People who run workstations and small servers often move solid-state drives between machines, or lock them away overnight. They need a lockable mobile rack for one 2.5 inch U.2 NVMe drive. It is screwed into an external 3.5 inch bay and stays cabled there while drives come and go from the front.

A swap is made with the host running, by hand, with no tool but the key. The key comes out whether the rack is locked or open. Preparing a drive beforehand may take a screwdriver. The front must show that a drive is live. An empty rack must keep fingers and litter out, and metal that the user touches during a swap must be earthed to the host. A careless push must not end on the connectors.

The rack works indoors. The host's own fans draw air through the bay from front to back.

The maker presses sheet-metal computer enclosures. Assembly is by hand at benches, and there is no welding station.

| Item | Target or limit |
|---|---|
| Yearly volume | 20 000 |
| Host bay (fixed) | 101.6 × 25.4 mm nominal; three M3 screws a side, 25, 85 and 115 mm from the front, 4.5 mm up |
| Depth behind the front panel, without cable | 155 mm at most |
| Mass without drive | 500 g at most |
| Drive (fixed) | SFF-8201, 7 to 15 mm high, bottom M3 holes |
| Drive connector (fixed) | SFF-8639, up to 59 N to mate or part |
| Host connection (fixed) | one U.2 cable, SFF-8639, from behind |
| Drive power | 25 W at 12 V |
| Warming of the air at 25 W | 15 K at most |
| Hand force to seat or free a drive | 20 N at most |
| Hard press on the locked front | 50 N, stays shut |

# The design

**What the numbers ask for**

Three loads matter. The connector takes up to 59 N each way, three times what the hand may give, so the rack needs a mechanism with a ratio well above 3:1. A locked front must stand a 50 N press. The drive's 25 W needs 25 / (1.2 × 1005 × 15) = 1.4 l/s of air for a rise of 15 K, and draws 25 / 12 = 2.1 A.

**Fitting a 15 mm drive into 25.4 mm**

Height is the tightest budget. From below, the base and the inner cage take 0.8 mm each, and runners lift the tray to 3.7 mm. Its 0.5 mm floor and 1.2 mm dimples put the drive's underside at 5.4 mm and its top at 20.4 mm. The cover's underside is at 24.6 mm, which leaves an air channel of 4.2 mm.

The dimples sink the drive's screw heads into the tray's floor. They also make room for a light pipe under the drive.

Thicker case sheet would eat into the air channel and the mass. Cover, base and cage have about 49 000 mm² of sheet, or some 310 g at 0.8 mm. At 1.2 mm they would add about 155 g and break the 500 g limit.

**Tray or bare drive**

A bare drive could slide straight in, which saves the user four screws. But it has nothing to pull on, and an ejector would need a linkage to push it off its connector. I screw the drive to a tray, so that a lever on the tray can work both ways against the case.

**Why the opening is off-centre**

The tray's opening is 71.7 mm wide in a case of 101.2 mm. Centred, it would leave 14.75 mm a side, too little for the lock's 15 mm head. I move the opening 6.5 mm to the right, which leaves 21.25 mm on the left for the lock and 8.25 mm on the right for the lever's strike. A lock on the tray itself would take about a quarter of the lever's width, which is the air inlet.

**Turning 20 N into 59 N**

A plain handle would ask the hand for the full 59 N. The lever is hinged at the right, 54.8 mm from its free end. As it shuts, two claws hook behind a folded strike and draw the tray in. Their arm is at most 5.3 mm, so the hand gives 59 × 5.3 / 54.8 = 5.7 N before friction.

As it opens, a heel pushes on the strike's front. Its arm is at most 5.9 mm, which needs 6.4 N before friction. Over 85 degrees it moves the tray 6.4 mm, and the contacts overlap by 4.2 mm, so they have parted before the hand pulls.

Lever, button and front block are die-cast in zinc. In pressed sheet the claws, heel and catch would be hard to fold from one blank, and there is no welding to join them on. At 20 N on the lever's end, the channel section near the pivot sees about 55 MPa, too much for moulded ABS of the same section.

**Latch and key**

The lever's catch hooks 0.8 mm behind the button's edge, in line with the button's pin, so a pull on the lever does not turn the button. Pressed through 16 degrees, the edge moves 1.2 mm and frees the catch. A torsion spring then swings the lever out.

The lock turns a 1.5 mm steel cam by 90 degrees. Open, it stands upright in a slot of the cover, because its tip reaches 25.1 mm. Locked, it reaches about 4 mm into the tray, 0.4 mm behind the button's leg, and the button cannot rock far enough to free the catch.

**One piece that holds the positions**

The cage carries the guides, strike, stop and backplane. The stop and the board's face are 15.1 mm apart in one stamping, so the case's joints do not enter into how deep the connector mates. Guides folded from the painted base would need masking; a separate cage stays bare for earth.

The tray has 0.2 mm of play a side. The rear runners lie 0.4 mm lower than the front ones, so that the drive's end can sink to find the receptacle. A lip 24 mm wide stops the tray while 0.2 mm remains between drive and receptacle.

**Board instead of a captive cable end**

The cable's own connector could be fixed at the rear to meet the drive, but it would take 59 N at every swap and leave no place for the light's circuit. A 2 mm board carries a receptacle in front and a plug behind. It has four layers. Its supplies are to be fused, and the fuses' ratings have still to be worked out from the drives' inrush current; the model leaves the fuses out. Held only at its ends it could bow by up to 59 × 55.6³ / (48 × 22 000 × 11.7) = 0.8 mm. Lips of the cage catch its lower edge after 0.2 mm.

An LED on the board shines into a polycarbonate pipe that ends behind the lever's small left window. A lamp in the tray would need its own sliding contacts.

**Air, empty bay and earth**

Air enters by 33 slots in the lever, passes the block's grille and side vent, and rises into the channel over the drive. It leaves by 26 slots in the cover and 14 in the rear wall. A sprung flap shuts the empty opening; its own slots let air through when it lies open over the tray. Two fingers of a stainless foil earth the tray to the cage.

**Making 20 000 a year**

Cover, base, cage, flap, pan and foil come from progressive dies. That asks for one thickness in each piece, bend reliefs and tapped collars instead of nuts. The cover and base are painted, with threads and countersinks masked for earth. The castings need draft, and two slides form the lever's claws. Lock, connectors, LED and screws are bought.

**Order of assembly**

1. Solder the LED and the connectors to the board.
2. Put springs, lever and button on the block, and press in the two pins. Add light pipe and foil, then screw on the pan.
3. Screw the board into the cage, and add flap, spring and wire.
4. Fit the lock and nut to the cover, slide in the cage, then fit the cam.
5. Close the case with the base and eight screws. Slide in the tray.

**Check against the brief**

- Volume: not shown yet. The tooling suits 20 000 a year; the bench time is to be worked out.
- Host bay: met at nominal size, 101.2 × 25.4 mm before paint, with M3 holes at 25, 85 and 115 mm, 4.5 mm up. The height has nothing to spare, so it must shrink by the paint's thickness on top and bottom together, and the painted fit is to be tested.
- Depth: met, 136.8 mm of 155 mm, to the end of the cable shelf.
- Mass: met, about 400 g of 500 g.
- Drive: met at nominal sizes. The pan is 70.3 mm wide inside for a drive of up to 70.1 mm. The screws enter the drive by 2.4 mm of the 2.5 mm allowed, so their length tolerance is to be checked.
- Connectors and cable: met in type, with SFF-8639 parts on both sides of the board. For swaps with the host running, signal loss and inrush current are still to be worked out.
- Power: the 2.1 A path is to be tested for warming.
- Air: not met in every host, and to be tested. I estimate that 1.4 l/s needs about 50 Pa, mostly at the lever's slots and the grille. A host that gives 25 Pa would see about 21 K, which misses the target. Before release, the lever's slots, the grille and the flap's slots must get more than √(50 / 25) = 1.4 times their open area, as the channel over the drive keeps its loss, until 1.4 l/s pass at 25 Pa; this weakens the lever, whose stress is then to be worked out again. The model still has the smaller slots and grille.
- Hand force: met by calculation at the lever's end. Friction may raise it to about 11 N of the 20 N allowed; to be tested.
- Locked press: not yet shown with a margin. 50 N at the button's left edge, the worst place, puts about 48 N on the cam, and about 133 MPa in it. Its DC01 can yield from about 140 MPa, so the cam needs a stronger steel.
- Careless push: to be tested. The stop lip sees 107 MPa at 100 N. Tolerances may use up the 0.2 mm before the receptacle; they are to be added up, and the stop moved forward if they do.
- Earth: to be tested at the painted lever, button and flap, which connect through their pivots, and at the lock, which sits in painted sheet. Paint must be kept off these contacts.
- Key, live light and empty bay: provided for by lock, light pipe and flap; to be tested.

Weak spots: friction at the claws can bring the strike's pocket to about 190 MPa, which soft coil may not stand, as DX51D has no guaranteed yield. Before release the cage must change to a grade that has one, such as S250GD. Nothing clamps the tray, so it keeps a few tenths of a millimetre of play. The gap round the tray is open, so the front is no sealed shield.

design.py (build123d, millimetres) builds the pieces and their assembly, and ends with product, the parts list, where each made piece names the folder of its shop programs. Its other words: bodies: what moves as one, the first standing still; joins: how the copies of a body hold; joints: a tree, each at 0 in the pose drawn; after: joints that move first; holds_by: the pair that keeps a setting, or hand, or load; flexible: thin and springy; stops: copies that meet at the end of a range; followers: pushed along until they touch; springs: their two ends; order: each copy with the way it comes from, and how far; show: about six seconds of the product at work; comes_out: pulls right out; prop: only held or worked on; pushed: stays until it is moved on; bends: pressed aside as the other moves; part_of: the larger machine; yearly: how many are made in a year; spec: the ratings, loads, sizes and flows of such a product; turn: leaves its place by turning; tools: tool points with their payload. Part 1 of 2:

FILE: design.py
"""Single-bay U.2 NVMe SSD mobile rack for an external 3.5 inch bay."""
from math import asin, atan2, degrees, hypot, radians, tan

from build123d import *


# Case
W, L, H = 101.2, 129.6, 25.4  # external 3.5 inch bay
T = 0.8  # sheet of cover, base and cage, and their inner bend radius
BEND, RELIEF, CORNER_R, JOINT = 2 * T, 1, 0.4, 0.3  # outer bend radius, relief slits, punched corners, gap at seams
WING, SEAM = 9.7, 10.3
LAP_X, LAP_W, LAP_Y, LAP_END = -39, 15, (10.1, 11.5), 14.5  # joggled lap of the cover's lip on the base
MOUNT_Y, MOUNT_Z = (25, 85, 115), 4.5  # M3 side holes of a 3.5 inch floppy bay
CASE_SCREW_Y, CASE_SCREW_Z, SINK_D, SINK_HOLE, COLLAR_H = (36.7, 104.3), 5.6, 5, 3.9, 0.9
VENT, VENT_PITCH, VENT_Y, VENT_COUNT = (10, 1.6), (4, 12.3), 89.2, (13, 2)
WINDOW_X, WINDOW_Y, WINDOW = 41.5, (26, 98.3), (7.7, 7)
TAB_X, TAB_W, TAB_H, REAR_TAB_W, REAR_TAB_H = 43.3, 5, 6, 9.6, 5
BAY_X, BAY_W, BAY_Z, BAY_H = 6.5, 71.7, 12.7, 18.4  # the tray's opening
NOTCH_X, NOTCH = 45.1, (4.5, 15)  # room for the lever's heel
SHELF_Z, SHELF_END = 7.1, 136.8
SHELF_W, PORT_TOP, FLANGE_H, WALL_TOP = 44, 17, 10, 24.5
REAR_VENT, REAR_VENT_PITCH, REAR_VENT_COUNT = (4.4, 3), 5, 14

# Lock
LOCK_X, LOCK_HEAD, LOCK_FACE, LOCK_PROUD = -37, 15, 11.5, 4
KEYWAY_D, POST_D, KEY_LUG = 7, 4.3, 1.5
CAM_SLOT, CAM_SLOT_Y = (14, 2.5), 10.6
LOCK_D, LOCK_FLATS, LOCK_L, NUT, TAIL_D, TAIL_FLATS = 12, 10.6, 8.7, (15, 2), 6, 4.6
STOP_PLATE_D = 10  # passes the panel's flats and the nut
CAM_Y, CAM_T, CAM_REACH, CAM_W, CAM_HUB = 9.7, 1.5, 12.4, 5, 11

# From here on x counts from the middle of the bay.
# Drive, to SFF-8201; its SFF-8639 plug lies to SFF-8223
DRIVE_W, DRIVE_L, DRIVE_H, DRIVE_END = 69.85, 100.2, 15, 115.6
DRIVE_HOLES = [(x, DRIVE_END - y) for x in (-30.86, 30.86) for y in (14, 90.6)]
PORT_X, PORT_UP, PORT_W, TONGUE, GUIDE_PITCH, GUIDE_DEPTH = 4.8, 3.5, 42.7, (34.6, 1.23), 39.6, 7.2

# Lever and button; their heights count from MID
MID, FACE_H, FACE_T, FACE_R, DRAFT, CORE_DRAFT = 12.5, 17, 1.2, 1.1, 1.5, 2
RIM_DEPTH, RIM_DEEPEST, PAD_X, PAD_T = 3.4, 6.5, 24.5, 2.2
LEVER_X, HEEL_X, HEEL_H, HEEL_R = (-22.8, 31.8), 35.1, 14, 0.3
SLOT, SLOT_PITCH, SLOT_COUNT, SLOT_X, POCKET_W, END_POCKET = (5, 1.7), (6, 2.7), 7, 3, 2.2, 22.5
LAMP_X = SLOT_X - END_POCKET
BUTTON_X, RIB_X, RIB, RIB_H, LEG_X = (-32.9, -23.1), -31.1, (1.8, 6.9), 0.4, -34
PIVOT_D, PIN_D, PIN_L, PIN_HEAD, KNURL = 2, 1.95, 14.2, (3, 0.7), (2.05, 1.3)
PIN_Y, LEVER_PIN_X, BUTTON_PIN_X, LUG_R, LUG_Z, EAR_Z = 5.5, 32, -23.5, 2.2, (2.6, 5.75), (5.6, 7.2)
CLAW_REACH, CLAW_R, CLAW_TOP, CLAW_THROAT, CLAW_BACK = 4.8, 0.7, 5.5, (2.9, -1), (4.6, 0.6)  # from the pivot
CATCH, CATCH_H, LEG_H = 0.8, 3.4, 10.6
BUTTON_SPRING_X, BUTTON_SPRING_D, BUTTON_WIRE, PEG_D = -28.1, 3, 0.4, 2

# Front block, grounding spring, pan and light pipe
POST_X, POST, POST_Y, GRILLE_Y, GRILLE_Z, GRILLE_HOLE = (-15, 16), (3.6, 13.4), 1.5, 4, (9.7, 18.3), (3.2, 5.6)
BLOCK_W, BLOCK_H, BLOCK_FRONT, BLOCK_BACK, GRILLE_H = 70.6, 16.2, 12.1, 13.6, 14.2
AIR_W, AIR_FLOOR, SIDE_VENT_X, SIDE_VENT = 26, 6.4, 23.3, (7, 8)
LEVER_STOP_X, LEVER_STOP_Y, LEVER_STOP_LEAN, TAIL_WINDOW_X = (28.5, 31.25), 8.8, 22, (-24.25, -20.2)
TENON, TENON_Z, TENON_REACH, CHEEK_Y = (1.15, 2.6), (7.5, 18.3), 0.6, 11.1  # tie the block to the pan's right side
CAM_RELIEF = (-31.9, 9.2, 17.3)  # corner that the lock's cam sweeps
SCREW_DEPTH = (5.4, 6.6)  # M2, tapped and drilled
FOIL_T, FOIL_W, FINGER_W, FINGER_Z = 0.15, 64, 2.6, (8.4, MID)
FINGER = ((34.4, BLOCK_BACK + FOIL_T / 2), (36.1, 9.5), (35.3, 8.3))  # root, crown (sprung into the cage's wall) and tip
PAN_T, PAN_R, PAN_W, PAN_Z, PAN_END, DIMPLE_D, DIMPLE_H, DIMPLE_HOLE = 0.5, 0.3, 71.3, 3.7, 115, 4.4, 1.2, 3.4
TOE_Y, TOE, TOE_R = 116, (0.9, 1.9), 1.8  # lead-ins at the rear of the pan's sides
PAN_VENT, PAN_VENT_PITCH, PAN_VENT_Y, WALL_VENT, WALL_VENT_PITCH = (16, 4), (8, 21), 58, (11, 4), 5.2
PIPE_W, PIPE_T, PIPE_NOSE, PIPE_END, PIPE_GUIDE_Y, PIPE_GUIDE_L, PIPE_GAP = 1.8, 1, 1.4, 117.2, (47, 81), 5, 2.9
EYE_W, EYE_Y, EYE_TOP = 5, DRIVE_END + 0.3, 6.3  # tab behind the drive that holds the pipe's end
GRILLE_X, TRAY_TOP, PAN_FRONT, PAN_FLOOR = sum(POST_X) / 2, MID + BLOCK_H / 2, BLOCK_BACK + FOIL_T, PAN_Z + PAN_T
DRIVE_Z, BLOCK_END = PAN_FLOOR + DIMPLE_H, PAN_W / 2 - PAN_T - 0.15

# Cage, flap and backplane
STRIKE_Y, STRIKE_H = 1.7, 15.6
CAGE_FRONT, POCKET_DEPTH, POCKET_Y, LUG_END, ARM_W, ARM_SET = 3.6, 3.3, 7.9, 12, 7, 7.5
RAIL_Z, RAIL_W, RAIL_GAP, RAIL_END = 21.8, 5, (86.3, 105), 116
FLARE_Y, FLARE_L = (24, 32), 9  # the left rail's mouth lies over the flap's tip, the right one behind the cover's window
SEAT_Y, SEAT_Z, SEAT_L, SPRING_X = (13, 17), 24.1, 7, 27.8  # of the flap's spring
FLOAT, RUNNER_X, RUNNER_W, RUNNER_R = 0.4, 25, 3, 1  # the tray's rear end can sink by FLOAT to find the receptacle
RUNNERS = ((21, 12, PAN_Z), (71.5, 71, PAN_Z - FLOAT))  # middle, length and top
STOP_Y, STOP_W, STOP_TOP, FLOOR_WINDOW = 104, 24, 4.7, (36, 68)
FLOOR_SCREWS = [(x, y) for x in (-14, 14) for y in (30, 112)]
FLAP_W, FLAP_L, FLAP_T, FLAP_Y, FLAP_Z, CURL_R = 71.1, 21, 0.4, 5.2, 23.1, 0.6
FLAP_VENT, FLAP_VENT_AT, FLAP_VENT_PITCH, FLAP_VENT_COUNT = (8.5, 3), (-4, 6.9), 4, 14
FLAP_PIN_D, FLAP_PIN_L = 1, W - 2 * T - 0.4
BOARD_W, BOARD_Z, BOARD_T, BOARD_Y, BOARD_TAB_X, BOARD_TAB_Z = 70, (2.2, 19.7), 2, 119.1, 27.8, (3.5, 18.5)
BOARD_SCREWS = [(x, z) for x in (-31, 31) for z in (7, 15)]  # M2.5
BOARD_PLAY = 0.2  # before and behind the board, so that the thickest laminate drops in between the lips
FRONT_LIP, BACK_LIP = (BOARD_Y - BOARD_PLAY - T / 2, 3.9), (BOARD_Y + BOARD_T + BOARD_PLAY + T / 2, 6.5)  # middle and top
BOARD_LIPS = (((-15, -7), FRONT_LIP), ((-6, 16), BACK_LIP), ((17, 25), FRONT_LIP))
RECEPTACLE_Z = DRIVE_Z + PORT_UP
HOST_Z, HOST_H, BOARD_LOCK, BOARD_LOCK_HOLE = RECEPTACLE_Z + 3.2, 7.5, (1.3, 1.6), 1.5
LED, LED_Z = (1.6, 0.8, 0.6), PAN_FLOOR + PIPE_T / 2  # in line with the light pipe's end

# Torsion springs: wire, mean radius, turns, pitch, and each leg's heading and length
LEVER_SPRING = (0.4, 1.6, 10, 0.42, (155, 3.9), (203, 6.7))
FLAP_SPRING = (0.25, 0.8, 20, 0.27, (5, 3), (-2.5, 10))

# Travel; the open flap lies on one or both of the pan's sides, the shut one against the front panel
LEVER_OPEN, BUTTON_PRESSED, EJECT, TRAY_OUT = 85, 16, 6.4, 125
FLAP_REACH, FLAP_LEAN = hypot(FLAP_L, CURL_R + FLAP_T), atan2(CURL_R + FLAP_T, FLAP_L)
FLAP_DROOP = degrees(asin((FLAP_Z - TRAY_TOP) / FLAP_REACH) - FLAP_LEAN)
FLAP_SHUT = 90 + degrees(asin((FLAP_Y - T) / FLAP_REACH) - FLAP_LEAN) - FLAP_DROOP

UP, UNDER = (Align.CENTER, Align.CENTER, Align.MIN), (Align.CENTER, Align.CENTER, Align.MAX)
FORWARD, BACKWARD, DOWN = Rot(90, 0, 0), Rot(-90, 0, 0), Rot(180, 0, 0)


def front(y):
    """A plane across the rack at y: sketch in x and z, extrude toward the front."""
    return Plane.XZ.offset(-y)


def span(x, y, z):
    """A box between two values on each axis."""
    return Solid.make_box(*(abs(b - a) for a, b in (x, y, z))).moved(Pos(min(x), min(y), min(z)))


def folded(plane, extent, *corners, t=T, r=T):
    """Bent sheet: its middle line runs through the corners, and it is extruded along the plane's normal."""
    points = [Vector(corner) for corner in corners]
    with BuildPart() as sheet:
        with BuildSketch(plane.offset(min(extent))):
            with BuildLine():
                start = points[0]
                for before, corner, after in zip(points, points[1:], points[2:]):
                    come, go = (corner - before).normalized(), (after - corner).normalized()
                    setback = (r + t / 2) * tan(radians(come.get_angle(go) / 2))
                    leg = Line(start, corner - come * setback)
                    start = TangentArc(leg @ 1, corner + go * setback, tangent=come) @ 1
                Line(start, points[-1])
            trace(line_width=t)
        extrude(amount=abs(extent[1] - extent[0]))
    return sheet.part


def collar(d):
    """An extruded collar, standing on the sheet."""
    with BuildPart() as ring:
        Cylinder(d / 2 + T / 2, COLLAR_H, align=UP)
    return ring.part


def emboss(top, h, t):
    """What an emboss adds to a sheet whose upper face is z = 0, and the hollow under it."""
    with BuildPart() as hump:
        extrude(top.moved(Pos(0, 0, h)), amount=h, dir=(0, 0, -1), taper=-45)
    return hump.part, hump.part.moved(Pos(0, 0, -t))


def lugs(outline, heights, root, angle):
    """A mirrored pair of cast lugs, drafted from the plane y = root."""
    with BuildPart() as pair:
        extrude(outline.moved(Pos(0, 0, heights[0])), amount=heights[1] - heights[0], dir=(0, 0, 1))
        for z, side, keep in zip(heights, (1, -1), (Keep.TOP, Keep.BOTTOM)):
            split(bisect_by=Plane(Pos(0, root, z) * Rot(side * angle, 0, 0)), keep=keep)
        mirror(about=Plane.XY)
    return pair.part


def roots(part, y):
    """The inside corners of a casting that lie in the plane y."""
    return part.edges().filter_by(lambda edge: abs(edge.center().Y - y) < 0.01 and edge.bounding_box().size.Y < 0.01 and edge.is_interior)


def on_sides(x, ys, z):
    """Places on both side walls, each with its z axis pointing outward."""
    return [Pos(side * x, y, z) * Rot(0, side * 90, 0) for side in (-1, 1) for y in ys]


def make_cover():
    x, top, flat, rear = W / 2 - T / 2, H - T / 2, W / 2 - BEND, L + T / 2 + 0.1
    with BuildPart() as cover:
        add(folded(Plane.XZ, (-L, -SEAM), (-x, 0), (-x, top), (x, top), (x, 0)))
        fillet(cover.edges().filter_by(Axis.X).group_by(Axis.Z)[0], 1)
        add(folded(Plane.YZ, (-flat, flat), (SEAM, top), (T / 2, top), (T / 2, T / 2), (WING, T / 2)))
        add(folded(Plane.XY, (BEND, H - BEND), (-x, WING), (-x, T / 2), (x, T / 2), (x, WING)))
        add(span((-W / 2, W / 2), (BEND, SEAM - T), (H - T, H)))
        add(span((-W / 2, W / 2), (BEND, WING), (0, T)))
        lap = (LAP_X - LAP_W / 2, LAP_X + LAP_W / 2)  # shuts the seam under the lock, where the cage's floor doesn't cover it
        add(folded(Plane.YZ, lap, (WING - 1, T / 2), (LAP_Y[0], T / 2), (LAP_Y[1], 1.5 * T), (LAP_END, 1.5 * T)))
        for side in (-1, 1):
            add(span((side * W / 2, side * (W / 2 - T)), (BEND, WING), (T + JOINT, H - T - JOINT)))
        with BuildSketch(Plane.XY.offset(H)):
            with Locations((0, VENT_Y)), GridLocations(*VENT_PITCH, *VENT_COUNT):
                SlotOverall(*VENT, rotation=90)
            with Locations((LOCK_X, CAM_SLOT_Y)):
                SlotOverall(*CAM_SLOT)
            with Locations([(side * WINDOW_X, y) for side in (-1, 1) for y in WINDOW_Y]):
                RectangleRounded(*WINDOW, CORNER_R)
            with Locations((0, L)):
                Rectangle(REAR_TAB_W + 2 * RELIEF, 3 * T)
        extrude(amount=-T, mode=Mode.SUBTRACT)
        for side in (-1, 1):
            root, tab = side * (WINDOW_X + WINDOW[0] / 2), side * (TAB_X + T / 2)
            for y in WINDOW_Y:
                add(folded(front(y), (-TAB_W / 2, TAB_W / 2), (root, top), (tab, top), (tab, H - TAB_H)))
        add(folded(Plane.YZ, (-REAR_TAB_W / 2, REAR_TAB_W / 2), (L - 2, top), (rear, top), (rear, H - REAR_TAB_H)))
        with BuildSketch(front(0)):
            with Locations((BAY_X, BAY_Z)):
                RectangleRounded(BAY_W, BAY_H, CORNER_R)
            with Locations((NOTCH_X, MID)):
                RectangleRounded(*NOTCH, CORNER_R, align=(Align.MAX, Align.CENTER))
            with Locations((LOCK_X, BAY_Z)):
                add(double_d(LOCK_D + 0.2, LOCK_FLATS + 0.2))
        extrude(amount=-T, mode=Mode.SUBTRACT)
        with Locations(on_sides(W / 2 - T - COLLAR_H, MOUNT_Y, MOUNT_Z)):
            add(collar(3))
        with Locations(on_sides(W / 2, MOUNT_Y, MOUNT_Z)):
            CounterSinkHole(1.5, 1.9, T + COLLAR_H, 90)
        with Locations(on_sides(W / 2, CASE_SCREW_Y, CASE_SCREW_Z)):
            CounterSinkHole(SINK_HOLE / 2, SINK_D / 2, T, 90)
    return cover.part


def make_base():
    """Floor and rear wall."""
    side, back, port_x = W / 2 - T, L - T / 2, BAY_X + PORT_X
    x, flat, shelf = side - T / 2, side - BEND, (port_x - SHELF_W / 2, port_x + SHELF_W / 2)
    with BuildPart() as base:
        add(folded(Plane.XZ, (BEND + RELIEF - L, -WING - JOINT), (-x, FLANGE_H), (-x, T / 2), (x, T / 2), (x, FLANGE_H)))
        with BuildSketch(Plane.YZ):  # notches pass the cover's collars
            with Locations([(y, MOUNT_Z + FLANGE_H / 2) for y in MOUNT_Y]):
                SlotCenterToCenter(FLANGE_H, 4.6, rotation=90)
        extrude(amount=W / 2, both=True, mode=Mode.SUBTRACT)
        with BuildSketch():  # room for the joggle of the cover's lap
            with Locations((LAP_X, LAP_Y[1] + JOINT)):
                RectangleRounded(LAP_W + 2 * JOINT, WING, CORNER_R, align=(Align.CENTER, Align.MAX))
        extrude(amount=T, mode=Mode.SUBTRACT)
        add(folded(Plane.YZ, (-flat, flat), (L - 5, T / 2), (back, T / 2), (back, WALL_TOP)))
        add(span((-side + 0.2, side - 0.2), (L - T, L), (BEND + RELIEF, H - BEND)))
        with BuildSketch(front(L)):
            with Locations((port_x, PORT_TOP)):
                RectangleRounded(SHELF_W + 2 * RELIEF, PORT_TOP - SHELF_Z + BEND + T / 2, CORNER_R, align=(Align.CENTER, Align.MAX))
            with Locations((port_x, (PORT_TOP + WALL_TOP) / 2)), GridLocations(REAR_VENT_PITCH, 0, REAR_VENT_COUNT, 1):
                SlotOverall(*REAR_VENT, rotation=90)
        extrude(amount=T, mode=Mode.SUBTRACT)
        add(folded(Plane.YZ, shelf, (back, 3), (back, SHELF_Z - T / 2), (SHELF_END, SHELF_Z - T / 2)))
        fillet(base.edges().filter_by(Axis.Z).group_by(Axis.Y)[-1], 1)
        with Locations(on_sides(side - T - COLLAR_H, CASE_SCREW_Y, CASE_SCREW_Z)):
            add(collar(3))
        with Locations(on_sides(side, CASE_SCREW_Y, CASE_SCREW_Z)):
            Hole(1.5, T + COLLAR_H)
        with Locations([Pos(BAY_X + x, y) * DOWN for x, y in FLOOR_SCREWS]):
            CounterSinkHole(SINK_HOLE / 2, SINK_D / 2, T, 90)
    return base.part


def make_cage():
    """Guides, runners, stop and strike of the tray; it carries the flap and the backplane"""
    x, floor, end = BAY_W / 2 + T / 2, 1.5 * T, BOARD_Y - BOARD_PLAY - BEND
    shoulder, arm, strike, stop = RAIL_Z - 1.5 * T, 0.15 - TAB_X - BAY_X, STRIKE_Y + T / 2, STOP_Y + T / 2
    runners = [(y, *emboss(RectangleRounded(RUNNER_W, length, RUNNER_R), top - 2 * T, T)) for y, length, top in RUNNERS]
    with BuildPart() as cage:
        add(folded(Plane.XZ, (-end, -CAGE_FRONT), (-x, shoulder), (-x, floor), (x, floor), (x, shoulder)))
        for y in WINDOW_Y:  # two arms and the right wall stand between the cover's four tabs
            add(folded(front(y - ARM_SET), (-ARM_W / 2, ARM_W / 2), (-x, BAY_Z), (-x, RAIL_Z), (arm, RAIL_Z)))
            add(span((arm, arm + ARM_W), (y - ARM_SET, y + TAB_W / 2), (RAIL_Z - T / 2, RAIL_Z + T / 2)))
        for side, mouth in zip((-1, 1), FLARE_Y):
            add(span((side * (x - T / 2), side * (x + T / 2)), (CAGE_FRONT, LUG_END), (BAY_Z, WALL_TOP)))
            knee, edge = mouth + FLARE_L, side * (x - RAIL_W)
            for start, finish in ((knee + 1.5, RAIL_GAP[0]), (RAIL_GAP[1], RAIL_END)):  # rails keep the tray down; their mouths flare up to the cover
                add(folded(Plane.XZ, (-start, -finish), (side * x, BAY_Z), (side * x, RAIL_Z), (edge, RAIL_Z)))
            add(folded(Plane.YZ, (edge, side * (x - 1.5 * T)), (mouth, WALL_TOP - T / 2), (knee, RAIL_Z), (knee + 3, RAIL_Z)))
            add(folded(Plane.XY, BOARD_TAB_Z, (side * x, end - 2), (side * x, BOARD_Y - T / 2), (side * BOARD_TAB_X, BOARD_Y - T / 2)))
        add(span((x - T / 2, x + T / 2), (CAGE_FRONT, SEAT_Y[1]), (BAY_Z, SEAT_Z - 1.5 * T)))
        add(folded(Plane.XZ, (-SEAT_Y[0], -SEAT_Y[1]), (x, BAY_Z), (x, SEAT_Z), (x - SEAT_L, SEAT_Z)))
        with Locations((x, POCKET_Y + 2, MID)):  # the right wall steps out round the claws and comes back as the strike
            Box(2 * T, POCKET_Y, STRIKE_H + 2 * RELIEF, align=(Align.CENTER, Align.MAX, Align.CENTER), mode=Mode.SUBTRACT)
        add(folded(Plane.XY, (MID - STRIKE_H / 2, MID + STRIKE_H / 2),
                   (x, LUG_END), (x, POCKET_Y), (x + POCKET_DEPTH, POCKET_Y), (x + POCKET_DEPTH, strike), (BAY_W / 2, strike)))
        with BuildSketch():
            with Locations((0, STOP_Y + 3 * T)):
                RectangleRounded(*FLOOR_WINDOW, 3, align=(Align.CENTER, Align.MAX))
        extrude(amount=2 * T, mode=Mode.SUBTRACT)
        add(folded(Plane.YZ, (-STOP_W / 2, STOP_W / 2), (stop + 4, floor), (stop, floor), (stop, STOP_TOP)))  # an upturned drive meets it before the receptacle
        for width, (y, top) in BOARD_LIPS:  # back the board up against mating and pulling
            add(folded(Plane.YZ, width, (end - 2, floor), (y, floor), (y, top)))
        with BuildSketch(Plane.YZ):  # the lock's cam passes the left wall
            with Locations((CAM_SLOT_Y, BAY_Z - CAM_W / 2 - 0.3)):
                RectangleRounded(CAM_SLOT[1] + 0.6, H, CORNER_R, align=(Align.CENTER, Align.MIN))
        extrude(amount=-BAY_W, mode=Mode.SUBTRACT)
        with Locations(Pos(0, FLAP_Y, FLAP_Z) * Rot(0, 90, 0)):
            Hole(FLAP_PIN_D / 2 + 0.05)
        for y, hump, hollow in runners:
            with Locations((-RUNNER_X, y, 2 * T), (RUNNER_X, y, 2 * T)):
                add(hump)
                add(hollow, mode=Mode.SUBTRACT)
        with Locations([(x, y, 2 * T) for x, y in FLOOR_SCREWS]):
            add(collar(3))
            Cylinder(1.5, 4 * T, mode=Mode.SUBTRACT)
        with Locations([Pos(x, BOARD_Y - T, z) * FORWARD for x, z in BOARD_SCREWS]):
            add(collar(2.5))
            Cylinder(1.25, 4 * T, mode=Mode.SUBTRACT)
    return cage.part

def make_flap():
    """About its pin, lying open"""
    with BuildPart() as flap:
        with BuildSketch(Plane.YZ):
            Circle(CURL_R + FLAP_T)
            Circle(CURL_R, mode=Mode.SUBTRACT)
            Rectangle(2, 2, align=(Align.MIN, Align.MAX), mode=Mode.SUBTRACT)
            with Locations((0, -CURL_R)):
                Rectangle(FLAP_L, FLAP_T, align=(Align.MIN, Align.MAX))
        extrude(amount=FLAP_W / 2, both=True)
        fillet(flap.edges().filter_by(Axis.Z).group_by(Axis.Y)[-1], 1)
        with BuildSketch():  # air from the grille rises through these slots into the channel over the drive
            with Locations(FLAP_VENT_AT), GridLocations(FLAP_VENT_PITCH, 0, FLAP_VENT_COUNT, 1):
                SlotOverall(*FLAP_VENT, rotation=90)
        extrude(amount=-CURL_R - FLAP_T, mode=Mode.SUBTRACT)
        with Locations((SPRING_X, 0)):  # gap for the spring
            Box(6.4, 4, 4, mode=Mode.SUBTRACT)
        with Locations((-FLAP_W / 2, CAM_SLOT_Y - FLAP_Y)):  # the lock's cam sweeps by
            Box(3, 3, 4, mode=Mode.SUBTRACT)
    return flap.part


def make_flap_pin():
    """Straight wire, shut in between the cover's wings"""
    with BuildPart() as pin:
        Cylinder(FLAP_PIN_D / 2, FLAP_PIN_L)
        chamfer(pin.edges().filter_by(GeomType.CIRCLE), 0.2)
    return pin.part

def leg_ends(spring):
    """Root and tip of both legs of a torsion spring that is wound clockwise up the z axis."""
    wire, r, turns, pitch, (first, first_l), (second, second_l) = spring
    half = (turns + (first + 180 - second) / 360) * pitch / 2
    legs = []
    for heading, length, side, z in ((first, first_l, -90, -half), (second, second_l, 90, half)):
        root = Vector(r, 0, z).rotate(Axis.Z, heading + side)
        legs.append((root, root + Vector(length, 0).rotate(Axis.Z, heading)))
    return legs


def torsion_spring(spring):
    wire, r = spring[:2]
    legs = leg_ends(spring)
    with BuildPart() as coil:
        Cylinder(r + wire / 2 + 0.01, legs[1][0].Z * 2 + wire + 0.02)
        Hole(r - wire / 2 - 0.01)
        for root, tip in legs:
            with BuildSketch(Plane(root, z_dir=tip - root)):
                Circle(wire / 2)
            extrude(amount=(tip - root).length)
    return coil.part


def make_lever_spring():
    return torsion_spring(LEVER_SPRING)


def make_flap_spring():
    return torsion_spring(FLAP_SPRING)


def make_button_spring():
    with BuildPart() as spring:
        Cylinder(BUTTON_SPRING_D / 2, BLOCK_FRONT - FACE_T, align=UP)
        Hole(BUTTON_SPRING_D / 2 - BUTTON_WIRE)
    return spring.part


def face_plate(left, right, depth):
    """The channel that lever and button share: a face with a rim above and below."""
    with BuildPart() as plate:
        with BuildSketch(Plane.YZ.offset(left)) as section:
            h, lean = FACE_H / 2, (depth - FACE_T) * tan(radians(DRAFT))
            Polygon((0, 0), (FACE_T, 0), (FACE_T, h - 1.1), (depth, h - 1.1 + 1.5 * lean), (depth, h - lean), (FACE_T, h), (0, h), align=None)
            fillet(section.vertices().group_by(Axis.X)[0].sort_by(Axis.Y)[-1], FACE_R)
            mirror(about=Plane.XZ)
        extrude(amount=right - left)
    return plate.part


def cast_lever():
    """Origin: on its face, in the middle of the bay."""
    left, right = LEVER_X
    tip = BUTTON_X[1] - CATCH
    with BuildSketch() as knuckle:
        Circle(LUG_R)
        Polygon((-7, FACE_T - PIN_Y), (0.5, FACE_T - PIN_Y), (0.8, 0), (-1.6, 1.5), align=None)
    with BuildSketch() as claw:  # its round nose bears on the back of the strike and draws the tray to its stop
        with BuildLine():
            nose = CenterArc((CLAW_REACH, STRIKE_Y + T + CLAW_R - PIN_Y), CLAW_R, 215, 160)
            Polyline(nose @ 1, CLAW_BACK, (0, LUG_R - 0.2), (0, CLAW_THROAT[1]), CLAW_THROAT, nose @ 0)
        make_face()
    with BuildPart() as lever:
        add(face_plate(left, right, RIM_DEEPEST))
        with BuildSketch():  # the rims deepen toward the pivot and stop short of the pin's head
            Polygon((left, 0), (right, 0), (right, RIM_DEPTH), (LEVER_PIN_X - 1.7, RIM_DEPTH), (LEVER_PIN_X - 2, RIM_DEEPEST), (SLOT_X, RIM_DEEPEST), (left, RIM_DEPTH), align=None)
        extrude(amount=FACE_H, both=True, mode=Mode.INTERSECT)
        for side in (-1, 1):  # pads tie the rims to the knuckles
            add(span((PAD_X, right), (FACE_T, PAD_T), (side * (LUG_Z[0] + 0.5), side * (FACE_H / 2 - 0.5))))
        with BuildSketch() as heel:  # pries the tray out against the cage's strike
            Polygon((right, 0), (HEEL_X, 0), (HEEL_X, 2 * HEEL_R), (LEVER_PIN_X + 0.5, FACE_T), (right, FACE_T), align=None)
            fillet(heel.vertices().group_by(Axis.X)[-1], HEEL_R)
        extrude(amount=HEEL_H / 2, both=True)
        for outline, top in ((knuckle, LUG_Z[1]), (claw, CLAW_TOP)):
            add(lugs(outline.sketch.moved(Pos(LEVER_PIN_X, PIN_Y)), (LUG_Z[0], top), FACE_T, DRAFT))
        with BuildSketch():  # the catch hooks behind the button; its back is a ramp
            Polygon((left + 1.9, FACE_T), (left + 1.8, 3.4), (left + 0.4, 3.4), (tip, FACE_T + 0.4), (tip, FACE_T + 0.05), (left, FACE_T + 0.05), (left, FACE_T), align=None)
        extrude(amount=CATCH_H / 2, both=True)
        pitch_x, pitch_z = SLOT_PITCH
        with BuildSketch(front(0)):
            with Locations((SLOT_X, 0)):
                with GridLocations(pitch_x, 2 * pitch_z, SLOT_COUNT, 3):
                    RectangleRounded(*SLOT, 0.6)
                with GridLocations(pitch_x, 2 * pitch_z, SLOT_COUNT - 1, 2):
                    RectangleRounded(*SLOT, 0.6)
            with Locations((LAMP_X, 0)):
                RectangleRounded(POCKET_W, SLOT[1] + 0.2, 0.3)
        extrude(amount=-FACE_T, taper=CORE_DRAFT, mode=Mode.SUBTRACT)
        with BuildSketch(front(0)):  # blind slots carry the pattern on
            with Locations((SLOT_X, 0)):
                with GridLocations(2 * END_POCKET, 2 * pitch_z, 2, 3):
                    RectangleRounded(POCKET_W, SLOT[1], 0.5)
                with GridLocations(SLOT_COUNT * pitch_x, 2 * pitch_z, 2, 2):
                    RectangleRounded(*SLOT, 0.5)
        extrude(amount=-0.4, taper=10, mode=Mode.SUBTRACT)
    return lever.part


def make_lever():
    with BuildPart() as lever:
        add(cast_lever())
        with Locations((LEVER_PIN_X, PIN_Y)):
            Hole(PIVOT_D / 2)
    return lever.part


def cast_button():
    """Origin: on its face, in the middle of the bay."""
    left, right = BUTTON_X
    with BuildSketch() as knuckle:
        with Locations((BUTTON_PIN_X, PIN_Y)):
            Circle(LUG_R)
            Polygon((-2.6, FACE_T - PIN_Y), (0.4, FACE_T - PIN_Y), (0.5, 0), (-LUG_R, 0.2), align=None)
    with BuildSketch() as leg:  # pressed, it lands on the block, or on the locked cam
        Polygon((left, FACE_T), (left + 1.6, FACE_T), (LEG_X + 1.3, CAM_Y - 0.4), (LEG_X, CAM_Y - 0.4), align=None)
    with BuildPart() as button:
        add(face_plate(left, right, RIM_DEPTH))
        add(lugs(knuckle.sketch, LUG_Z, FACE_T, DRAFT))
        add(lugs(leg.sketch, (-1, LEG_H / 2), FACE_T, DRAFT))
        with BuildSketch(front(PIN_Y)):  # at rest, this tail lies against a window's edge in the block
            with Locations((BUTTON_PIN_X, sum(LUG_Z) / 2)):
                Rectangle(1.8, 2.4)
        extrude(amount=PIN_Y - BLOCK_BACK + 0.4, taper=DRAFT)
        with BuildSketch(front(FACE_T)):
            with Locations((BUTTON_SPRING_X, 0)):
                Circle(PEG_D / 2)
        extrude(amount=-1.5, taper=8)
        fillet(roots(button.part, FACE_T).filter_by(Axis.Z), 0.3)
        with BuildSketch(front(0)):
            with Locations((RIB_X, 0)):
                RectangleRounded(*RIB, 0.6)
        extrude(amount=RIB_H, taper=20)
    return button.part


def make_button():
    with BuildPart() as button:
        add(cast_button())
        with Locations((BUTTON_PIN_X, PIN_Y)):
            Hole(PIVOT_D / 2)
    return button.part


def block_pockets():
    """What is cored from the back of the block: the air way, open at its top, the light pipe's groove, and room for the cam."""
    with BuildPart() as pockets:
        with BuildSketch(front(BLOCK_BACK)):
            with Locations((GRILLE_X, AIR_FLOOR)):
                RectangleRounded(AIR_W, BLOCK_H, 1, align=(Align.CENTER, Align.MIN))
        extrude(amount=BLOCK_BACK - GRILLE_Y - 1.2, taper=CORE_DRAFT)
        fillet(pockets.edges().group_by(Axis.Y)[0], 0.4)
        with BuildSketch(front(BLOCK_BACK)):
            with Locations(CAM_RELIEF[::2]):
                Rectangle(5, 5, align=(Align.MAX, Align.MIN))
        extrude(amount=BLOCK_BACK - CAM_RELIEF[1], taper=CORE_DRAFT)
        add(span((LAMP_X - PIPE_W / 2 - 0.1, LAMP_X + PIPE_W / 2 + 0.1), (BLOCK_FRONT, BLOCK_BACK), (PAN_FLOOR, MID + PIPE_NOSE / 2 + 0.1)))
    return pockets.part


def cast_block():
    half, bottom = BLOCK_W / 2, MID - BLOCK_H / 2
    with BuildSketch() as ears:
        Polygon((0.5 - half, BLOCK_FRONT), (0.8 - half, 5), (BUTTON_PIN_X - 2.5, 3), (BUTTON_PIN_X + 2.5, 3), (BUTTON_PIN_X + 3.5, BLOCK_FRONT), align=None)
        Polygon((half - 0.5, BLOCK_FRONT), (half - 0.7, 3), (LEVER_PIN_X - 2.5, 3), (POST_X[1], 8), (POST_X[1], BLOCK_FRONT), align=None)
        fillet(ears.vertices().filter_by_position(Axis.Y, 0, PIN_Y), 1.5)
    with BuildPart() as block:
        with BuildSketch(front(BLOCK_BACK)):
            with Locations((0, MID)):
                Rectangle(BLOCK_W, BLOCK_H)
        extrude(amount=BLOCK_BACK - BLOCK_FRONT, taper=DRAFT)
        add(lugs(ears.sketch, EAR_Z, BLOCK_FRONT, -DRAFT).moved(Pos(0, 0, MID)))
        with BuildSketch(Plane.XY.offset(MID)):  # the open lever's claws stop here
            (left, right), lean = LEVER_STOP_X, (BLOCK_FRONT - LEVER_STOP_Y) * tan(radians(LEVER_STOP_LEAN))
            Polygon((left, LEVER_STOP_Y), (right, LEVER_STOP_Y), (right + lean, BLOCK_FRONT), (left - 0.2, BLOCK_FRONT), align=None)
        extrude(amount=EAR_Z[0] + 0.5, both=True)
        with BuildSketch(front(BLOCK_FRONT)):
            with Locations((GRILLE_X, MID)):
                RectangleRounded(POST_X[1] - POST_X[0] + POST[0] + 1, GRILLE_H, 0.6)
        extrude(amount=BLOCK_FRONT - GRILLE_Y, taper=DRAFT)
        with BuildSketch(front(BLOCK_FRONT)):
            with Locations((BUTTON_SPRING_X, MID)):
                Circle(PEG_D / 2)
        extrude(amount=2, taper=5)
        fillet(roots(block.part, BLOCK_FRONT), 0.3)
        split(bisect_by=Plane.YZ.offset(BLOCK_END), keep=Keep.BOTTOM)
        with Locations([(BLOCK_END, BLOCK_BACK, z) for z in TENON_Z]):
            Box(TENON_REACH, *TENON, align=(Align.MIN, Align.MAX, Align.CENTER))
        with BuildSketch(front(GRILLE_Y)):  # the shut lever lies just before these posts
            with Locations([(x, MID) for x in POST_X]):
                RectangleRounded(*POST, 0.6)
        extrude(amount=GRILLE_Y - POST_Y, taper=4)
        add(span((LAMP_X - 2.2, POST_X[0]), (BLOCK_FRONT - 1.2, BLOCK_FRONT), (bottom + 0.5, MID + 2)))  # closes the pipe's groove
        add(block_pockets(), mode=Mode.SUBTRACT)
        with BuildSketch(front(GRILLE_Y)):
            with Locations([(0, z) for z in GRILLE_Z]), GridLocations(SLOT_PITCH[0], 0, 4, 1):
                RectangleRounded(*GRILLE_HOLE, 1.4)
        extrude(amount=-2, taper=CORE_DRAFT, mode=Mode.SUBTRACT)
        with BuildSketch(front(BLOCK_FRONT - 1.2)):
            with Locations((LAMP_X, MID)):
                Rectangle(PIPE_W + 0.3, PIPE_NOSE + 0.3)
        extrude(amount=-1.2, taper=CORE_DRAFT, mode=Mode.SUBTRACT)
        with BuildSketch(front(BLOCK_FRONT - 0.3)):  # side vent, window for the button's tail, notches for the grounding fingers
            with Locations((SIDE_VENT_X, MID)):
                RectangleRounded(*SIDE_VENT, 1)
            with Locations((sum(TAIL_WINDOW_X) / 2, MID + sum(LUG_Z) / 2)):
                Rectangle(TAIL_WINDOW_X[1] - TAIL_WINDOW_X[0], 2.6)
            with Locations((-half, FINGER_Z[0]), (half, FINGER_Z[1])):
                Rectangle(3.4, FINGER_W + 0.4)
        extrude(amount=BLOCK_FRONT - 0.3 - BLOCK_BACK, taper=DRAFT, mode=Mode.SUBTRACT)
    return block.part


def make_block():
    with BuildPart() as block:
        add(cast_block())
        with Locations((LEVER_PIN_X, PIN_Y), (BUTTON_PIN_X, PIN_Y)):
            Hole(PIVOT_D / 2)
        with Locations([Pos(x, BLOCK_BACK, MID) * BACKWARD for x in POST_X]):
            CounterBoreHole(0.8, 1, *SCREW_DEPTH)
            with Locations((0, 0, -SCREW_DEPTH[1])):  # the drill's point
                Cone(0, 0.8, 0.48, align=UNDER, mode=Mode.SUBTRACT)
    return block.part


def make_grounding_spring():
    """Foil between block and pan; its two fingers press on the cage's walls"""
    with BuildPart() as foil:
        add(span((-FOIL_W / 2, FOIL_W / 2), (BLOCK_BACK, PAN_FRONT), (PAN_FLOOR + PIPE_T + 0.2, TRAY_TOP)))
        for side, z in zip((-1, 1), FINGER_Z):
            corners = [(side * x, y) for x, y in ((FOIL_W / 2 - 1, FINGER[0][1]), *FINGER)]
            add(folded(Plane.XY, (z - FINGER_W / 2, z + FINGER_W / 2), *corners, t=FOIL_T, r=4 * FOIL_T))
        with BuildSketch(front(PAN_FRONT)):
            with Locations((GRILLE_X, MID)):
                RectangleRounded(AIR_W, WALL_VENT[0], 1)
            with Locations((SIDE_VENT_X, MID)):
                RectangleRounded(*SIDE_VENT, 1)
            with Locations([(x, MID) for x in POST_X]):
                Circle(1.1)
        extrude(amount=FOIL_T, mode=Mode.SUBTRACT)
    return foil.part


def make_pan():
    """Takes a 2.5 inch drive by its four bottom holes (SFF-8201)"""
    x, floor, wall, sheet = PAN_W / 2 - PAN_T / 2, PAN_Z + PAN_T / 2, PAN_FRONT + PAN_T / 2, dict(t=PAN_T, r=PAN_R)
    hump, hollow = emboss(Circle(DIMPLE_D / 2), DIMPLE_H, PAN_T)
    eye = EYE_Y + PAN_T / 2
    with BuildPart() as pan:
        add(folded(Plane.XZ, (-PAN_END, -PAN_FRONT - 1.5), (-x, TRAY_TOP), (-x, floor), (x, floor), (x, TRAY_TOP), **sheet))
        for side in (-1, 1):  # the toes lift the flap, and lead between the cage's walls and under its rails
            add(folded(Plane.XY, (PAN_Z + 1.5, TRAY_TOP), (side * x, PAN_END - 2), (side * x, TOE_Y), (side * (x - TOE[0]), TOE_Y + TOE[1]), **sheet))
        fillet(pan.edges().group_by(Axis.Z)[-1].group_by(Axis.Y)[-1], TOE_R)
        add(folded(Plane.YZ, (1.2 - x, x - 1.2), (PAN_FRONT + 2, floor), (wall, floor), (wall, TRAY_TOP), **sheet))
        add(span((-x, 0), (PAN_FRONT, PAN_FRONT + PAN_T), (PAN_Z + 1.5, TRAY_TOP)))
        add(span((-PAN_W / 2, PAN_T - PAN_W / 2), (PAN_FRONT + PAN_T + 0.1, PAN_FRONT + 2), (PAN_Z + 1.5, TRAY_TOP)))  # the left side backs the front wall up
        with BuildSketch(Plane.YZ.offset(PAN_W / 2)):  # the right side reaches on as a cheek, with holes for the tenons and a notch for the grounding finger
            with Locations((CHEEK_Y, TRAY_TOP)):
                RectangleRounded(PAN_FRONT + 2 - CHEEK_Y, TRAY_TOP - PAN_Z - 1.5, 0.5, align=(Align.MIN, Align.MAX))
            with Locations((BLOCK_BACK, FINGER_Z[1])):
                RectangleRounded(6, FINGER_W + 1, CORNER_R, align=(Align.MAX, Align.CENTER), mode=Mode.SUBTRACT)
            with Locations([(BLOCK_BACK - TENON[0] / 2, z) for z in TENON_Z]):
                RectangleRounded(TENON[0] + 0.2, TENON[1] + 0.4, 0.25, mode=Mode.SUBTRACT)
        extrude(amount=-PAN_T)
        add(folded(Plane.YZ, (LAMP_X - EYE_W / 2, LAMP_X + EYE_W / 2), (PAN_END - 2, floor), (eye, floor), (eye, EYE_TOP), **sheet))
        for y in ((0, PAN_FRONT + 1.5), (PAN_END, PIPE_END)):  # the pipe passes through the front wall and the eye
            add(span((LAMP_X - PIPE_GAP / 2, LAMP_X + PIPE_GAP / 2), y, (0, PAN_FLOOR + PIPE_T + 0.2)), mode=Mode.SUBTRACT)
        with BuildSketch(front(PAN_FRONT)):
            with Locations((GRILLE_X, MID)), GridLocations(WALL_VENT_PITCH, 0, 5, 1):
                SlotOverall(*WALL_VENT, rotation=90)
            with Locations((SIDE_VENT_X, MID)):
                RectangleRounded(*SIDE_VENT, 1)
            with Locations([(x, MID) for x in POST_X]):
                Circle(1.1)
        extrude(amount=-PAN_T, mode=Mode.SUBTRACT)
        with BuildSketch(Plane.XY.offset(PAN_Z)):
            with Locations((0, PAN_VENT_Y)), GridLocations(*PAN_VENT_PITCH, 4, 4):
                SlotOverall(*PAN_VENT, rotation=90)
            with Locations([(LAMP_X, y) for y in PIPE_GUIDE_Y]):  # the openings that the pipe's lips come from
                Rectangle(PIPE_GAP + 2 * (PIPE_T + PAN_T) + 0.3, PIPE_GUIDE_L)
                Rectangle(PIPE_GAP + 2 * PAN_T, PIPE_GUIDE_L, mode=Mode.SUBTRACT)
            with Locations((0, STOP_Y)):  # this notch ends on the cage's stop
                RectangleRounded(STOP_W + 2, PAN_END, CORNER_R, align=(Align.CENTER, Align.MIN))
        extrude(amount=PAN_T, mode=Mode.SUBTRACT)
        with Locations([(LAMP_X, y, PAN_FLOOR) for y in PIPE_GUIDE_Y]), GridLocations(PIPE_GAP + PAN_T, 0, 2, 1):
            Box(PAN_T, PIPE_GUIDE_L, PIPE_T, align=UP)
        with Locations([(x, y, PAN_FLOOR) for x, y in DRIVE_HOLES]):
            add(hump)
            add(hollow, mode=Mode.SUBTRACT)
            Cylinder(DIMPLE_HOLE / 2, 4 * DIMPLE_H, mode=Mode.SUBTRACT)
    return pan.part


def make_light_pipe():
    """Runs under the drive, turns at two mirrors and ends behind the lever's window"""
    tip, back, top = POST_Y + 0.3, BLOCK_FRONT + PIPE_NOSE, MID + PIPE_NOSE / 2
    with BuildPart() as pipe:
        with BuildSketch(Plane.YZ):
            Polygon((tip, top), (tip, top - PIPE_NOSE), (BLOCK_FRONT, top - PIPE_NOSE), (BLOCK_FRONT, PAN_FLOOR + 1.2), (BLOCK_FRONT + 1.2, PAN_FLOOR),
                    (PIPE_END, PAN_FLOOR), (PIPE_END, PAN_FLOOR + PIPE_T), (back, PAN_FLOOR + PIPE_T), (back, top - 1.2), (back - 1.2, top), align=None)
        extrude(amount=PIPE_W / 2, both=True)
    return pipe.part


def double_d(d, flats):
    with BuildSketch() as shape:
        Circle(d / 2)
        Rectangle(flats, d, mode=Mode.INTERSECT)
    return shape.sketch


def make_lock_barrel():
    """The panel's face is z = 0; the key goes in from +z."""
    with BuildPart() as barrel:
        with BuildSketch(Plane.XZ) as head:
            Polygon((0, 0), (LOCK_HEAD / 2, 0), (LOCK_HEAD / 2, 0.6), (LOCK_FACE / 2, LOCK_PROUD), (0, LOCK_PROUD), align=None)
            fillet(head.vertices().filter_by(lambda v: v.X > 1 and v.Y > 0), 0.4)
        revolve(axis=Axis.Z)
        extrude(double_d(LOCK_D, LOCK_FLATS), amount=-LOCK_L)
        Hole(KEYWAY_D / 2)
        with Locations((0, 0, LOCK_PROUD)), PolarLocations(KEYWAY_D / 2, 2, angular_range=180):  # the key's lug enters open or locked
            Box(1.9, KEY_LUG, 3, mode=Mode.SUBTRACT)
    return barrel.part


def make_lock_plug():
    with BuildPart() as plug:
        Cylinder(POST_D / 2, LOCK_PROUD - 0.2, align=UP)
        with Locations((0, POST_D / 2, LOCK_PROUD)):
            Box(1.3, 2.4, 6, mode=Mode.SUBTRACT)
        with PolarLocations(2.75, 4, 45):  # tumblers
            Cylinder(0.65, 2.4, align=UP)
        Cylinder(KEYWAY_D / 2 - 0.05, CAM_Y, align=UNDER)
        with Locations((0, 0, -CAM_Y)):  # stop plate
            Cylinder(STOP_PLATE_D / 2, CAM_Y - LOCK_L - 0.1, align=UP)
        extrude(double_d(TAIL_D, TAIL_FLATS).moved(Pos(0, 0, -CAM_Y)), amount=0.1 - CAM_T)
        with Locations((0, 0, -CAM_Y - CAM_T)):
            Cylinder(1.5, 7, align=UP, mode=Mode.SUBTRACT)
    return plug.part


def make_lock_nut():
    """Round, so that it clears the tray at whatever angle it comes tight"""
    with BuildPart() as nut:
        Cylinder(NUT[0] / 2, NUT[1], align=UP)
        Hole(LOCK_D / 2)
        Box(2, NUT[0], 1.2, mode=Mode.SUBTRACT)  # slots for a tubular spanner
    return nut.part


def make_cam():
    """Upright in the cover's slot when open; locked, it lies in the tray, before the block's wall and behind the button's leg"""
    with BuildPart() as cam:
        with BuildSketch() as outline:
            Circle(CAM_HUB / 2)
            SlotCenterPoint((0, (CAM_REACH - CAM_W / 2) / 2), (0, CAM_REACH - CAM_W / 2), CAM_W)
            fillet(outline.vertices().filter_by_position(Axis.Y, 4, 5), 1.5)
            add(double_d(TAIL_D + 0.1, TAIL_FLATS + 0.1), mode=Mode.SUBTRACT)
        extrude(amount=CAM_T)
    return cam.part

def make_backplane():
    """Its upper face looks at the drive"""
    with BuildPart() as board:
        with BuildSketch():
            with Locations((0, sum(BOARD_Z) / 2)):
                Rectangle(BOARD_W, BOARD_Z[1] - BOARD_Z[0])
            with Locations(BOARD_SCREWS):
                Circle(1.35, mode=Mode.SUBTRACT)
            with Locations((PORT_X, RECEPTACLE_Z), (PORT_X, HOST_Z)), GridLocations(GUIDE_PITCH, 0, 2, 1):
                Circle(BOARD_LOCK_HOLE / 2, mode=Mode.SUBTRACT)
        extrude(amount=BOARD_T)
    return board.part

def make_receptacle():
    """SFF-8639 vertical receptacle, standing on the board; without its key and contacts"""
    seat = BOARD_Y - DRIVE_END - 0.2
    with BuildPart() as socket:
        Box(PORT_W, 5, seat, align=UP)
        Box(TONGUE[0] + 2, 4.4, seat + 4.8, align=UP)
        with Locations((0, 0, seat)):
            Box(TONGUE[0] + 0.3, TONGUE[1] + 0.2, 5, align=UP, mode=Mode.SUBTRACT)
        chamfer(socket.faces().sort_by(Axis.Z)[-1].inner_wires()[0].edges(), 0.6)
        with GridLocations(GUIDE_PITCH, 0, 2, 1):
            Box(2, 2.2, seat + GUIDE_DEPTH - 0.2, align=UP)
            Cylinder(BOARD_LOCK[0] / 2, BOARD_LOCK[1], align=UNDER)
        chamfer(socket.edges().group_by(Axis.Z)[-1], 0.9)
    return socket.part


def plug_room():
    """What an SFF-8639 plug keeps free round its tongue, down from z = 0."""
    with BuildPart() as room:
        with BuildSketch():
            Rectangle(TONGUE[0] + 2.5, 4.9)
            Rectangle(*TONGUE, mode=Mode.SUBTRACT)
        extrude(amount=-4.9)
        with BuildSketch():
            with GridLocations(GUIDE_PITCH, 0, 2, 1):
                Rectangle(2.3, 2.5)
        extrude(amount=-GUIDE_DEPTH)
        with BuildSketch():
            Rectangle(*TONGUE)
        extrude(amount=-0.4)
    return room.part


def make_led():
    """0603 chip, standing on the board"""
    with BuildPart() as led:
        Box(*LED, align=UP)
    return led.part


def make_host_plug():
    """SFF-8639 vertical plug for the host's U.2 cable; without its key and contacts"""
    with BuildPart() as plug:
        Box(PORT_W, 5.4, HOST_H, align=UP)
        with GridLocations(GUIDE_PITCH, 0, 2, 1):
            Cylinder(BOARD_LOCK[0] / 2, BOARD_LOCK[1], align=UNDER)
        add(plug_room().moved(Pos(0, 0, HOST_H)), mode=Mode.SUBTRACT)
    return plug.part


def make_drive():
    """Origin: under the middle of its connector end."""
    with BuildPart() as drive:
        Box(DRIVE_W, DRIVE_L, DRIVE_H, align=(Align.CENTER, Align.MAX, Align.MIN))
        add(plug_room().moved(Pos(PORT_X, 0, PORT_UP) * BACKWARD), mode=Mode.SUBTRACT)
        with BuildSketch(front(0)):  # lead-ins for the receptacle's posts
            with Locations((PORT_X, PORT_UP)), GridLocations(GUIDE_PITCH, 0, 2, 1):
                Rectangle(3.5, 3.7)
        extrude(amount=0.8, taper=40, mode=Mode.SUBTRACT)
        with Locations([(x, y - DRIVE_END) for x, y in DRIVE_HOLES]):
            Cylinder(1.5, 3.5, align=UP, mode=Mode.SUBTRACT)
    return drive.part


def cross_screw(d, length, head_d, seat_d, head_h):
    """Flat head with a cross recess; the top of the head is z = 0, and the length includes it."""
    with BuildPart() as screw:
        with BuildSketch(Plane.XZ):
            Polygon((0, 0), (0, -length), (d / 2 - 0.3, -length), (d / 2, 0.3 - length), (d / 2, -head_h), (seat_d / 2, -head_h), (head_d / 2, 0), align=None)
        revolve(axis=Axis.Z)
        with BuildSketch(Plane.XZ):
            Polygon((-d / 2, 0), (-d / 8, -d / 2), (d / 8, -d / 2), (d / 2, 0), align=None)
        blade = extrude(amount=d / 10, both=True, mode=Mode.PRIVATE)
        with PolarLocations(0, 2, 45, 180):
            add(blade, mode=Mode.SUBTRACT)
    return screw.part


def make_pan_head_screw(d, length, head_d, head_h):
    """ISO 7045, without its cross recess"""
    with BuildPart() as screw:
        Cylinder(head_d / 2, head_h, align=UP)
        fillet(screw.edges().sort_by(Axis.Z)[-1], head_h / 2)
        Cylinder(d / 2, length, align=UNDER)
    return screw.part


def make_lock_washer():
    """DIN 137 M3, pressed flat"""
    with BuildPart() as washer:
        Cylinder(3.5, 0.5, align=UP)
        Hole(1.6)
    return washer.part


def make_pivot_pin():
    """Headed; only the knurl under the head is tight, in the upper ear. It is left plain"""
    with BuildPart() as pin:
        Cylinder(PIN_HEAD[0] / 2, PIN_HEAD[1], align=UP)
        Cylinder(KNURL[0] / 2, KNURL[1], align=UNDER)
        Cylinder(PIN_D / 2, PIN_L, align=UNDER)
        chamfer(pin.edges().sort_by(Axis.Z)[0], 0.2)
        fillet(pin.edges().sort_by(Axis.Z)[-1], 0.2)
    return pin.part


BAY = Pos(BAY_X, 0, 0)
LOCK = Pos(LOCK_X, 0, BAY_Z) * FORWARD
FLAP_AXIS = BAY * Pos(0, FLAP_Y, FLAP_Z)
LEVER_AXIS, BUTTON_AXIS = BAY * Pos(LEVER_PIN_X, PIN_Y, MID), BAY * Pos(BUTTON_PIN_X, PIN_Y, MID)
FLAP_COIL = FLAP_AXIS * Pos(SPRING_X, 0) * Plane.YZ.location

if __name__ == "__main__":
    case_screw, pin = cross_screw(3, 3, SINK_D, SINK_HOLE, (SINK_D - SINK_HOLE) / 2), make_pivot_pin()
    drive_screw, block_screw = cross_screw(3, 3.5, 5.6, DIMPLE_D, 0.6), cross_screw(2, 5.6, 4, 4, 0.6)
    board_screw = make_pan_head_screw(2.5, 4, 5, 2.1)
    assembly = Compound(children=[
        Location() * make_cover(),  # Cover-1
        Location() * make_base(),  # Base-1
        BAY * make_cage(),  # Cage-1
        *[place * case_screw for place in on_sides(W / 2, CASE_SCREW_Y, CASE_SCREW_Z)],  # Case screw
        *[BAY * Pos(x, y) * DOWN * case_screw for x, y in FLOOR_SCREWS],  # Case screw
        FLAP_AXIS * Rot(-FLAP_DROOP, 0, 0) * make_flap(),  # Flap-1
        Pos(0, FLAP_Y, FLAP_Z) * Rot(0, 90, 0) * make_flap_pin(),  # Flap pin-1
        FLAP_COIL * make_flap_spring(),  # Flap spring-1
        BAY * Pos(0, BOARD_Y + BOARD_T) * FORWARD * make_backplane(),  # Backplane-1
        BAY * Pos(PORT_X, BOARD_Y, RECEPTACLE_Z) * FORWARD * make_receptacle(),  # Drive receptacle-1
        BAY * Pos(PORT_X, BOARD_Y + BOARD_T, HOST_Z) * BACKWARD * make_host_plug(),  # Host plug-1
        BAY * Pos(LAMP_X, BOARD_Y, LED_Z) * FORWARD * make_led(),  # LED-1
        *[BAY * Pos(x, BOARD_Y + BOARD_T, z) * BACKWARD * board_screw for x, z in BOARD_SCREWS],  # Board screw
        LOCK * make_lock_barrel(),  # Lock barrel-1
        LOCK * make_lock_plug(),  # Lock plug-1
        LOCK * Pos(0, 0, -T - NUT[1]) * make_lock_nut(),  # Lock nut-1
        LOCK * Pos(0, 0, -CAM_Y - CAM_T) * make_cam(),  # Lock cam-1
        LOCK * Pos(0, 0, -CAM_Y - CAM_T) * DOWN * make_lock_washer(),  # Cam washer-1
        LOCK * Pos(0, 0, -CAM_Y - CAM_T - 0.5) * DOWN * make_pan_head_screw(3, 6, 5.6, 2.4),  # Cam screw-1
        BAY * make_pan(),  # Tray pan-1
        BAY * make_block(),  # Front block-1
        BAY * make_grounding_spring(),  # Grounding spring-1
        BAY * Pos(LAMP_X, 0) * make_light_pipe(),  # Light pipe-1
        *[BAY * Pos(x, PAN_FRONT + PAN_T + 0.6, MID) * BACKWARD * block_screw for x in POST_X],  # Block screw
        BAY * Pos(0, 0, MID) * make_lever(),  # Lever-1
        LEVER_AXIS * make_lever_spring(),  # Lever spring-1
        BAY * Pos(0, 0, MID) * make_button(),  # Button-1
        BAY * Pos(BUTTON_SPRING_X, FACE_T, MID) * BACKWARD * make_button_spring(),  # Button spring-1
        *[axis * Pos(0, 0, EAR_Z[1] - 0.1) * pin for axis in (LEVER_AXIS, BUTTON_AXIS)],  # Pivot pin
        BAY * Pos(0, DRIVE_END, DRIVE_Z) * make_drive(),  # Drive-1
        *[BAY * Pos(x, y, DRIVE_Z - PAN_T - 0.6) * DOWN * drive_screw for x, y in DRIVE_HOLES],  # Drive screw
    ])


def copies(name, last, first=1):
    return [f"{name}-{n}" for n in range(first, last + 1)]


def thread(male, d, pitch, start, end):
    return {"male": male, "d": d, "pitch": pitch, "from": list(start), "to": list(end)}


def tips(place, spring):
    return [list((place * Pos(tip)).position) for root, tip in leg_ends(spring)]


PULLED = {"button": BUTTON_PRESSED, "lever": LEVER_OPEN, "tray": TRAY_OUT}
LOCK_UNIT = "tubular cam lock M12, 90 degrees, with stop plate and 2 keys"
product = {
    "name": "U.2 NVMe SSD mobile rack",
    "yearly": 20000,
    "pieces": {
        "Cover": {"folder": "cover", "material": "galvanised steel DX51D", "finish": "#262626 paint"},
        "Base": {"folder": "base", "material": "galvanised steel DX51D", "finish": "#262626 paint"},
        "Cage": {"folder": "cage", "material": "galvanised steel DX51D", "finish": "zinc steel"},
        "Flap": {"folder": "flap", "material": "steel DC01", "finish": "#262626 paint"},
        "Flap pin": {"folder": "flap_pin", "material": "stainless steel 304", "finish": "stainless steel"},
        "Flap spring": {"folder": "flap_spring", "material": "stainless spring steel 301", "finish": "stainless steel"},
        "Backplane": {"folder": "backplane", "material": "FR4"},
        "Lock cam": {"folder": "lock_cam", "material": "steel DC01", "finish": "zinc steel"},
        "Tray pan": {"folder": "tray_pan", "material": "steel DC01", "finish": "nickel"},
        "Front block": {"folder": "front_block", "material": "zinc", "finish": "nickel"},  # Zamak 3, as are lever and button
        "Grounding spring": {"folder": "grounding_spring", "material": "stainless spring steel 301", "finish": "stainless steel", "flexible": True},
        "Light pipe": {"folder": "light_pipe", "material": "PC", "finish": "clear"},
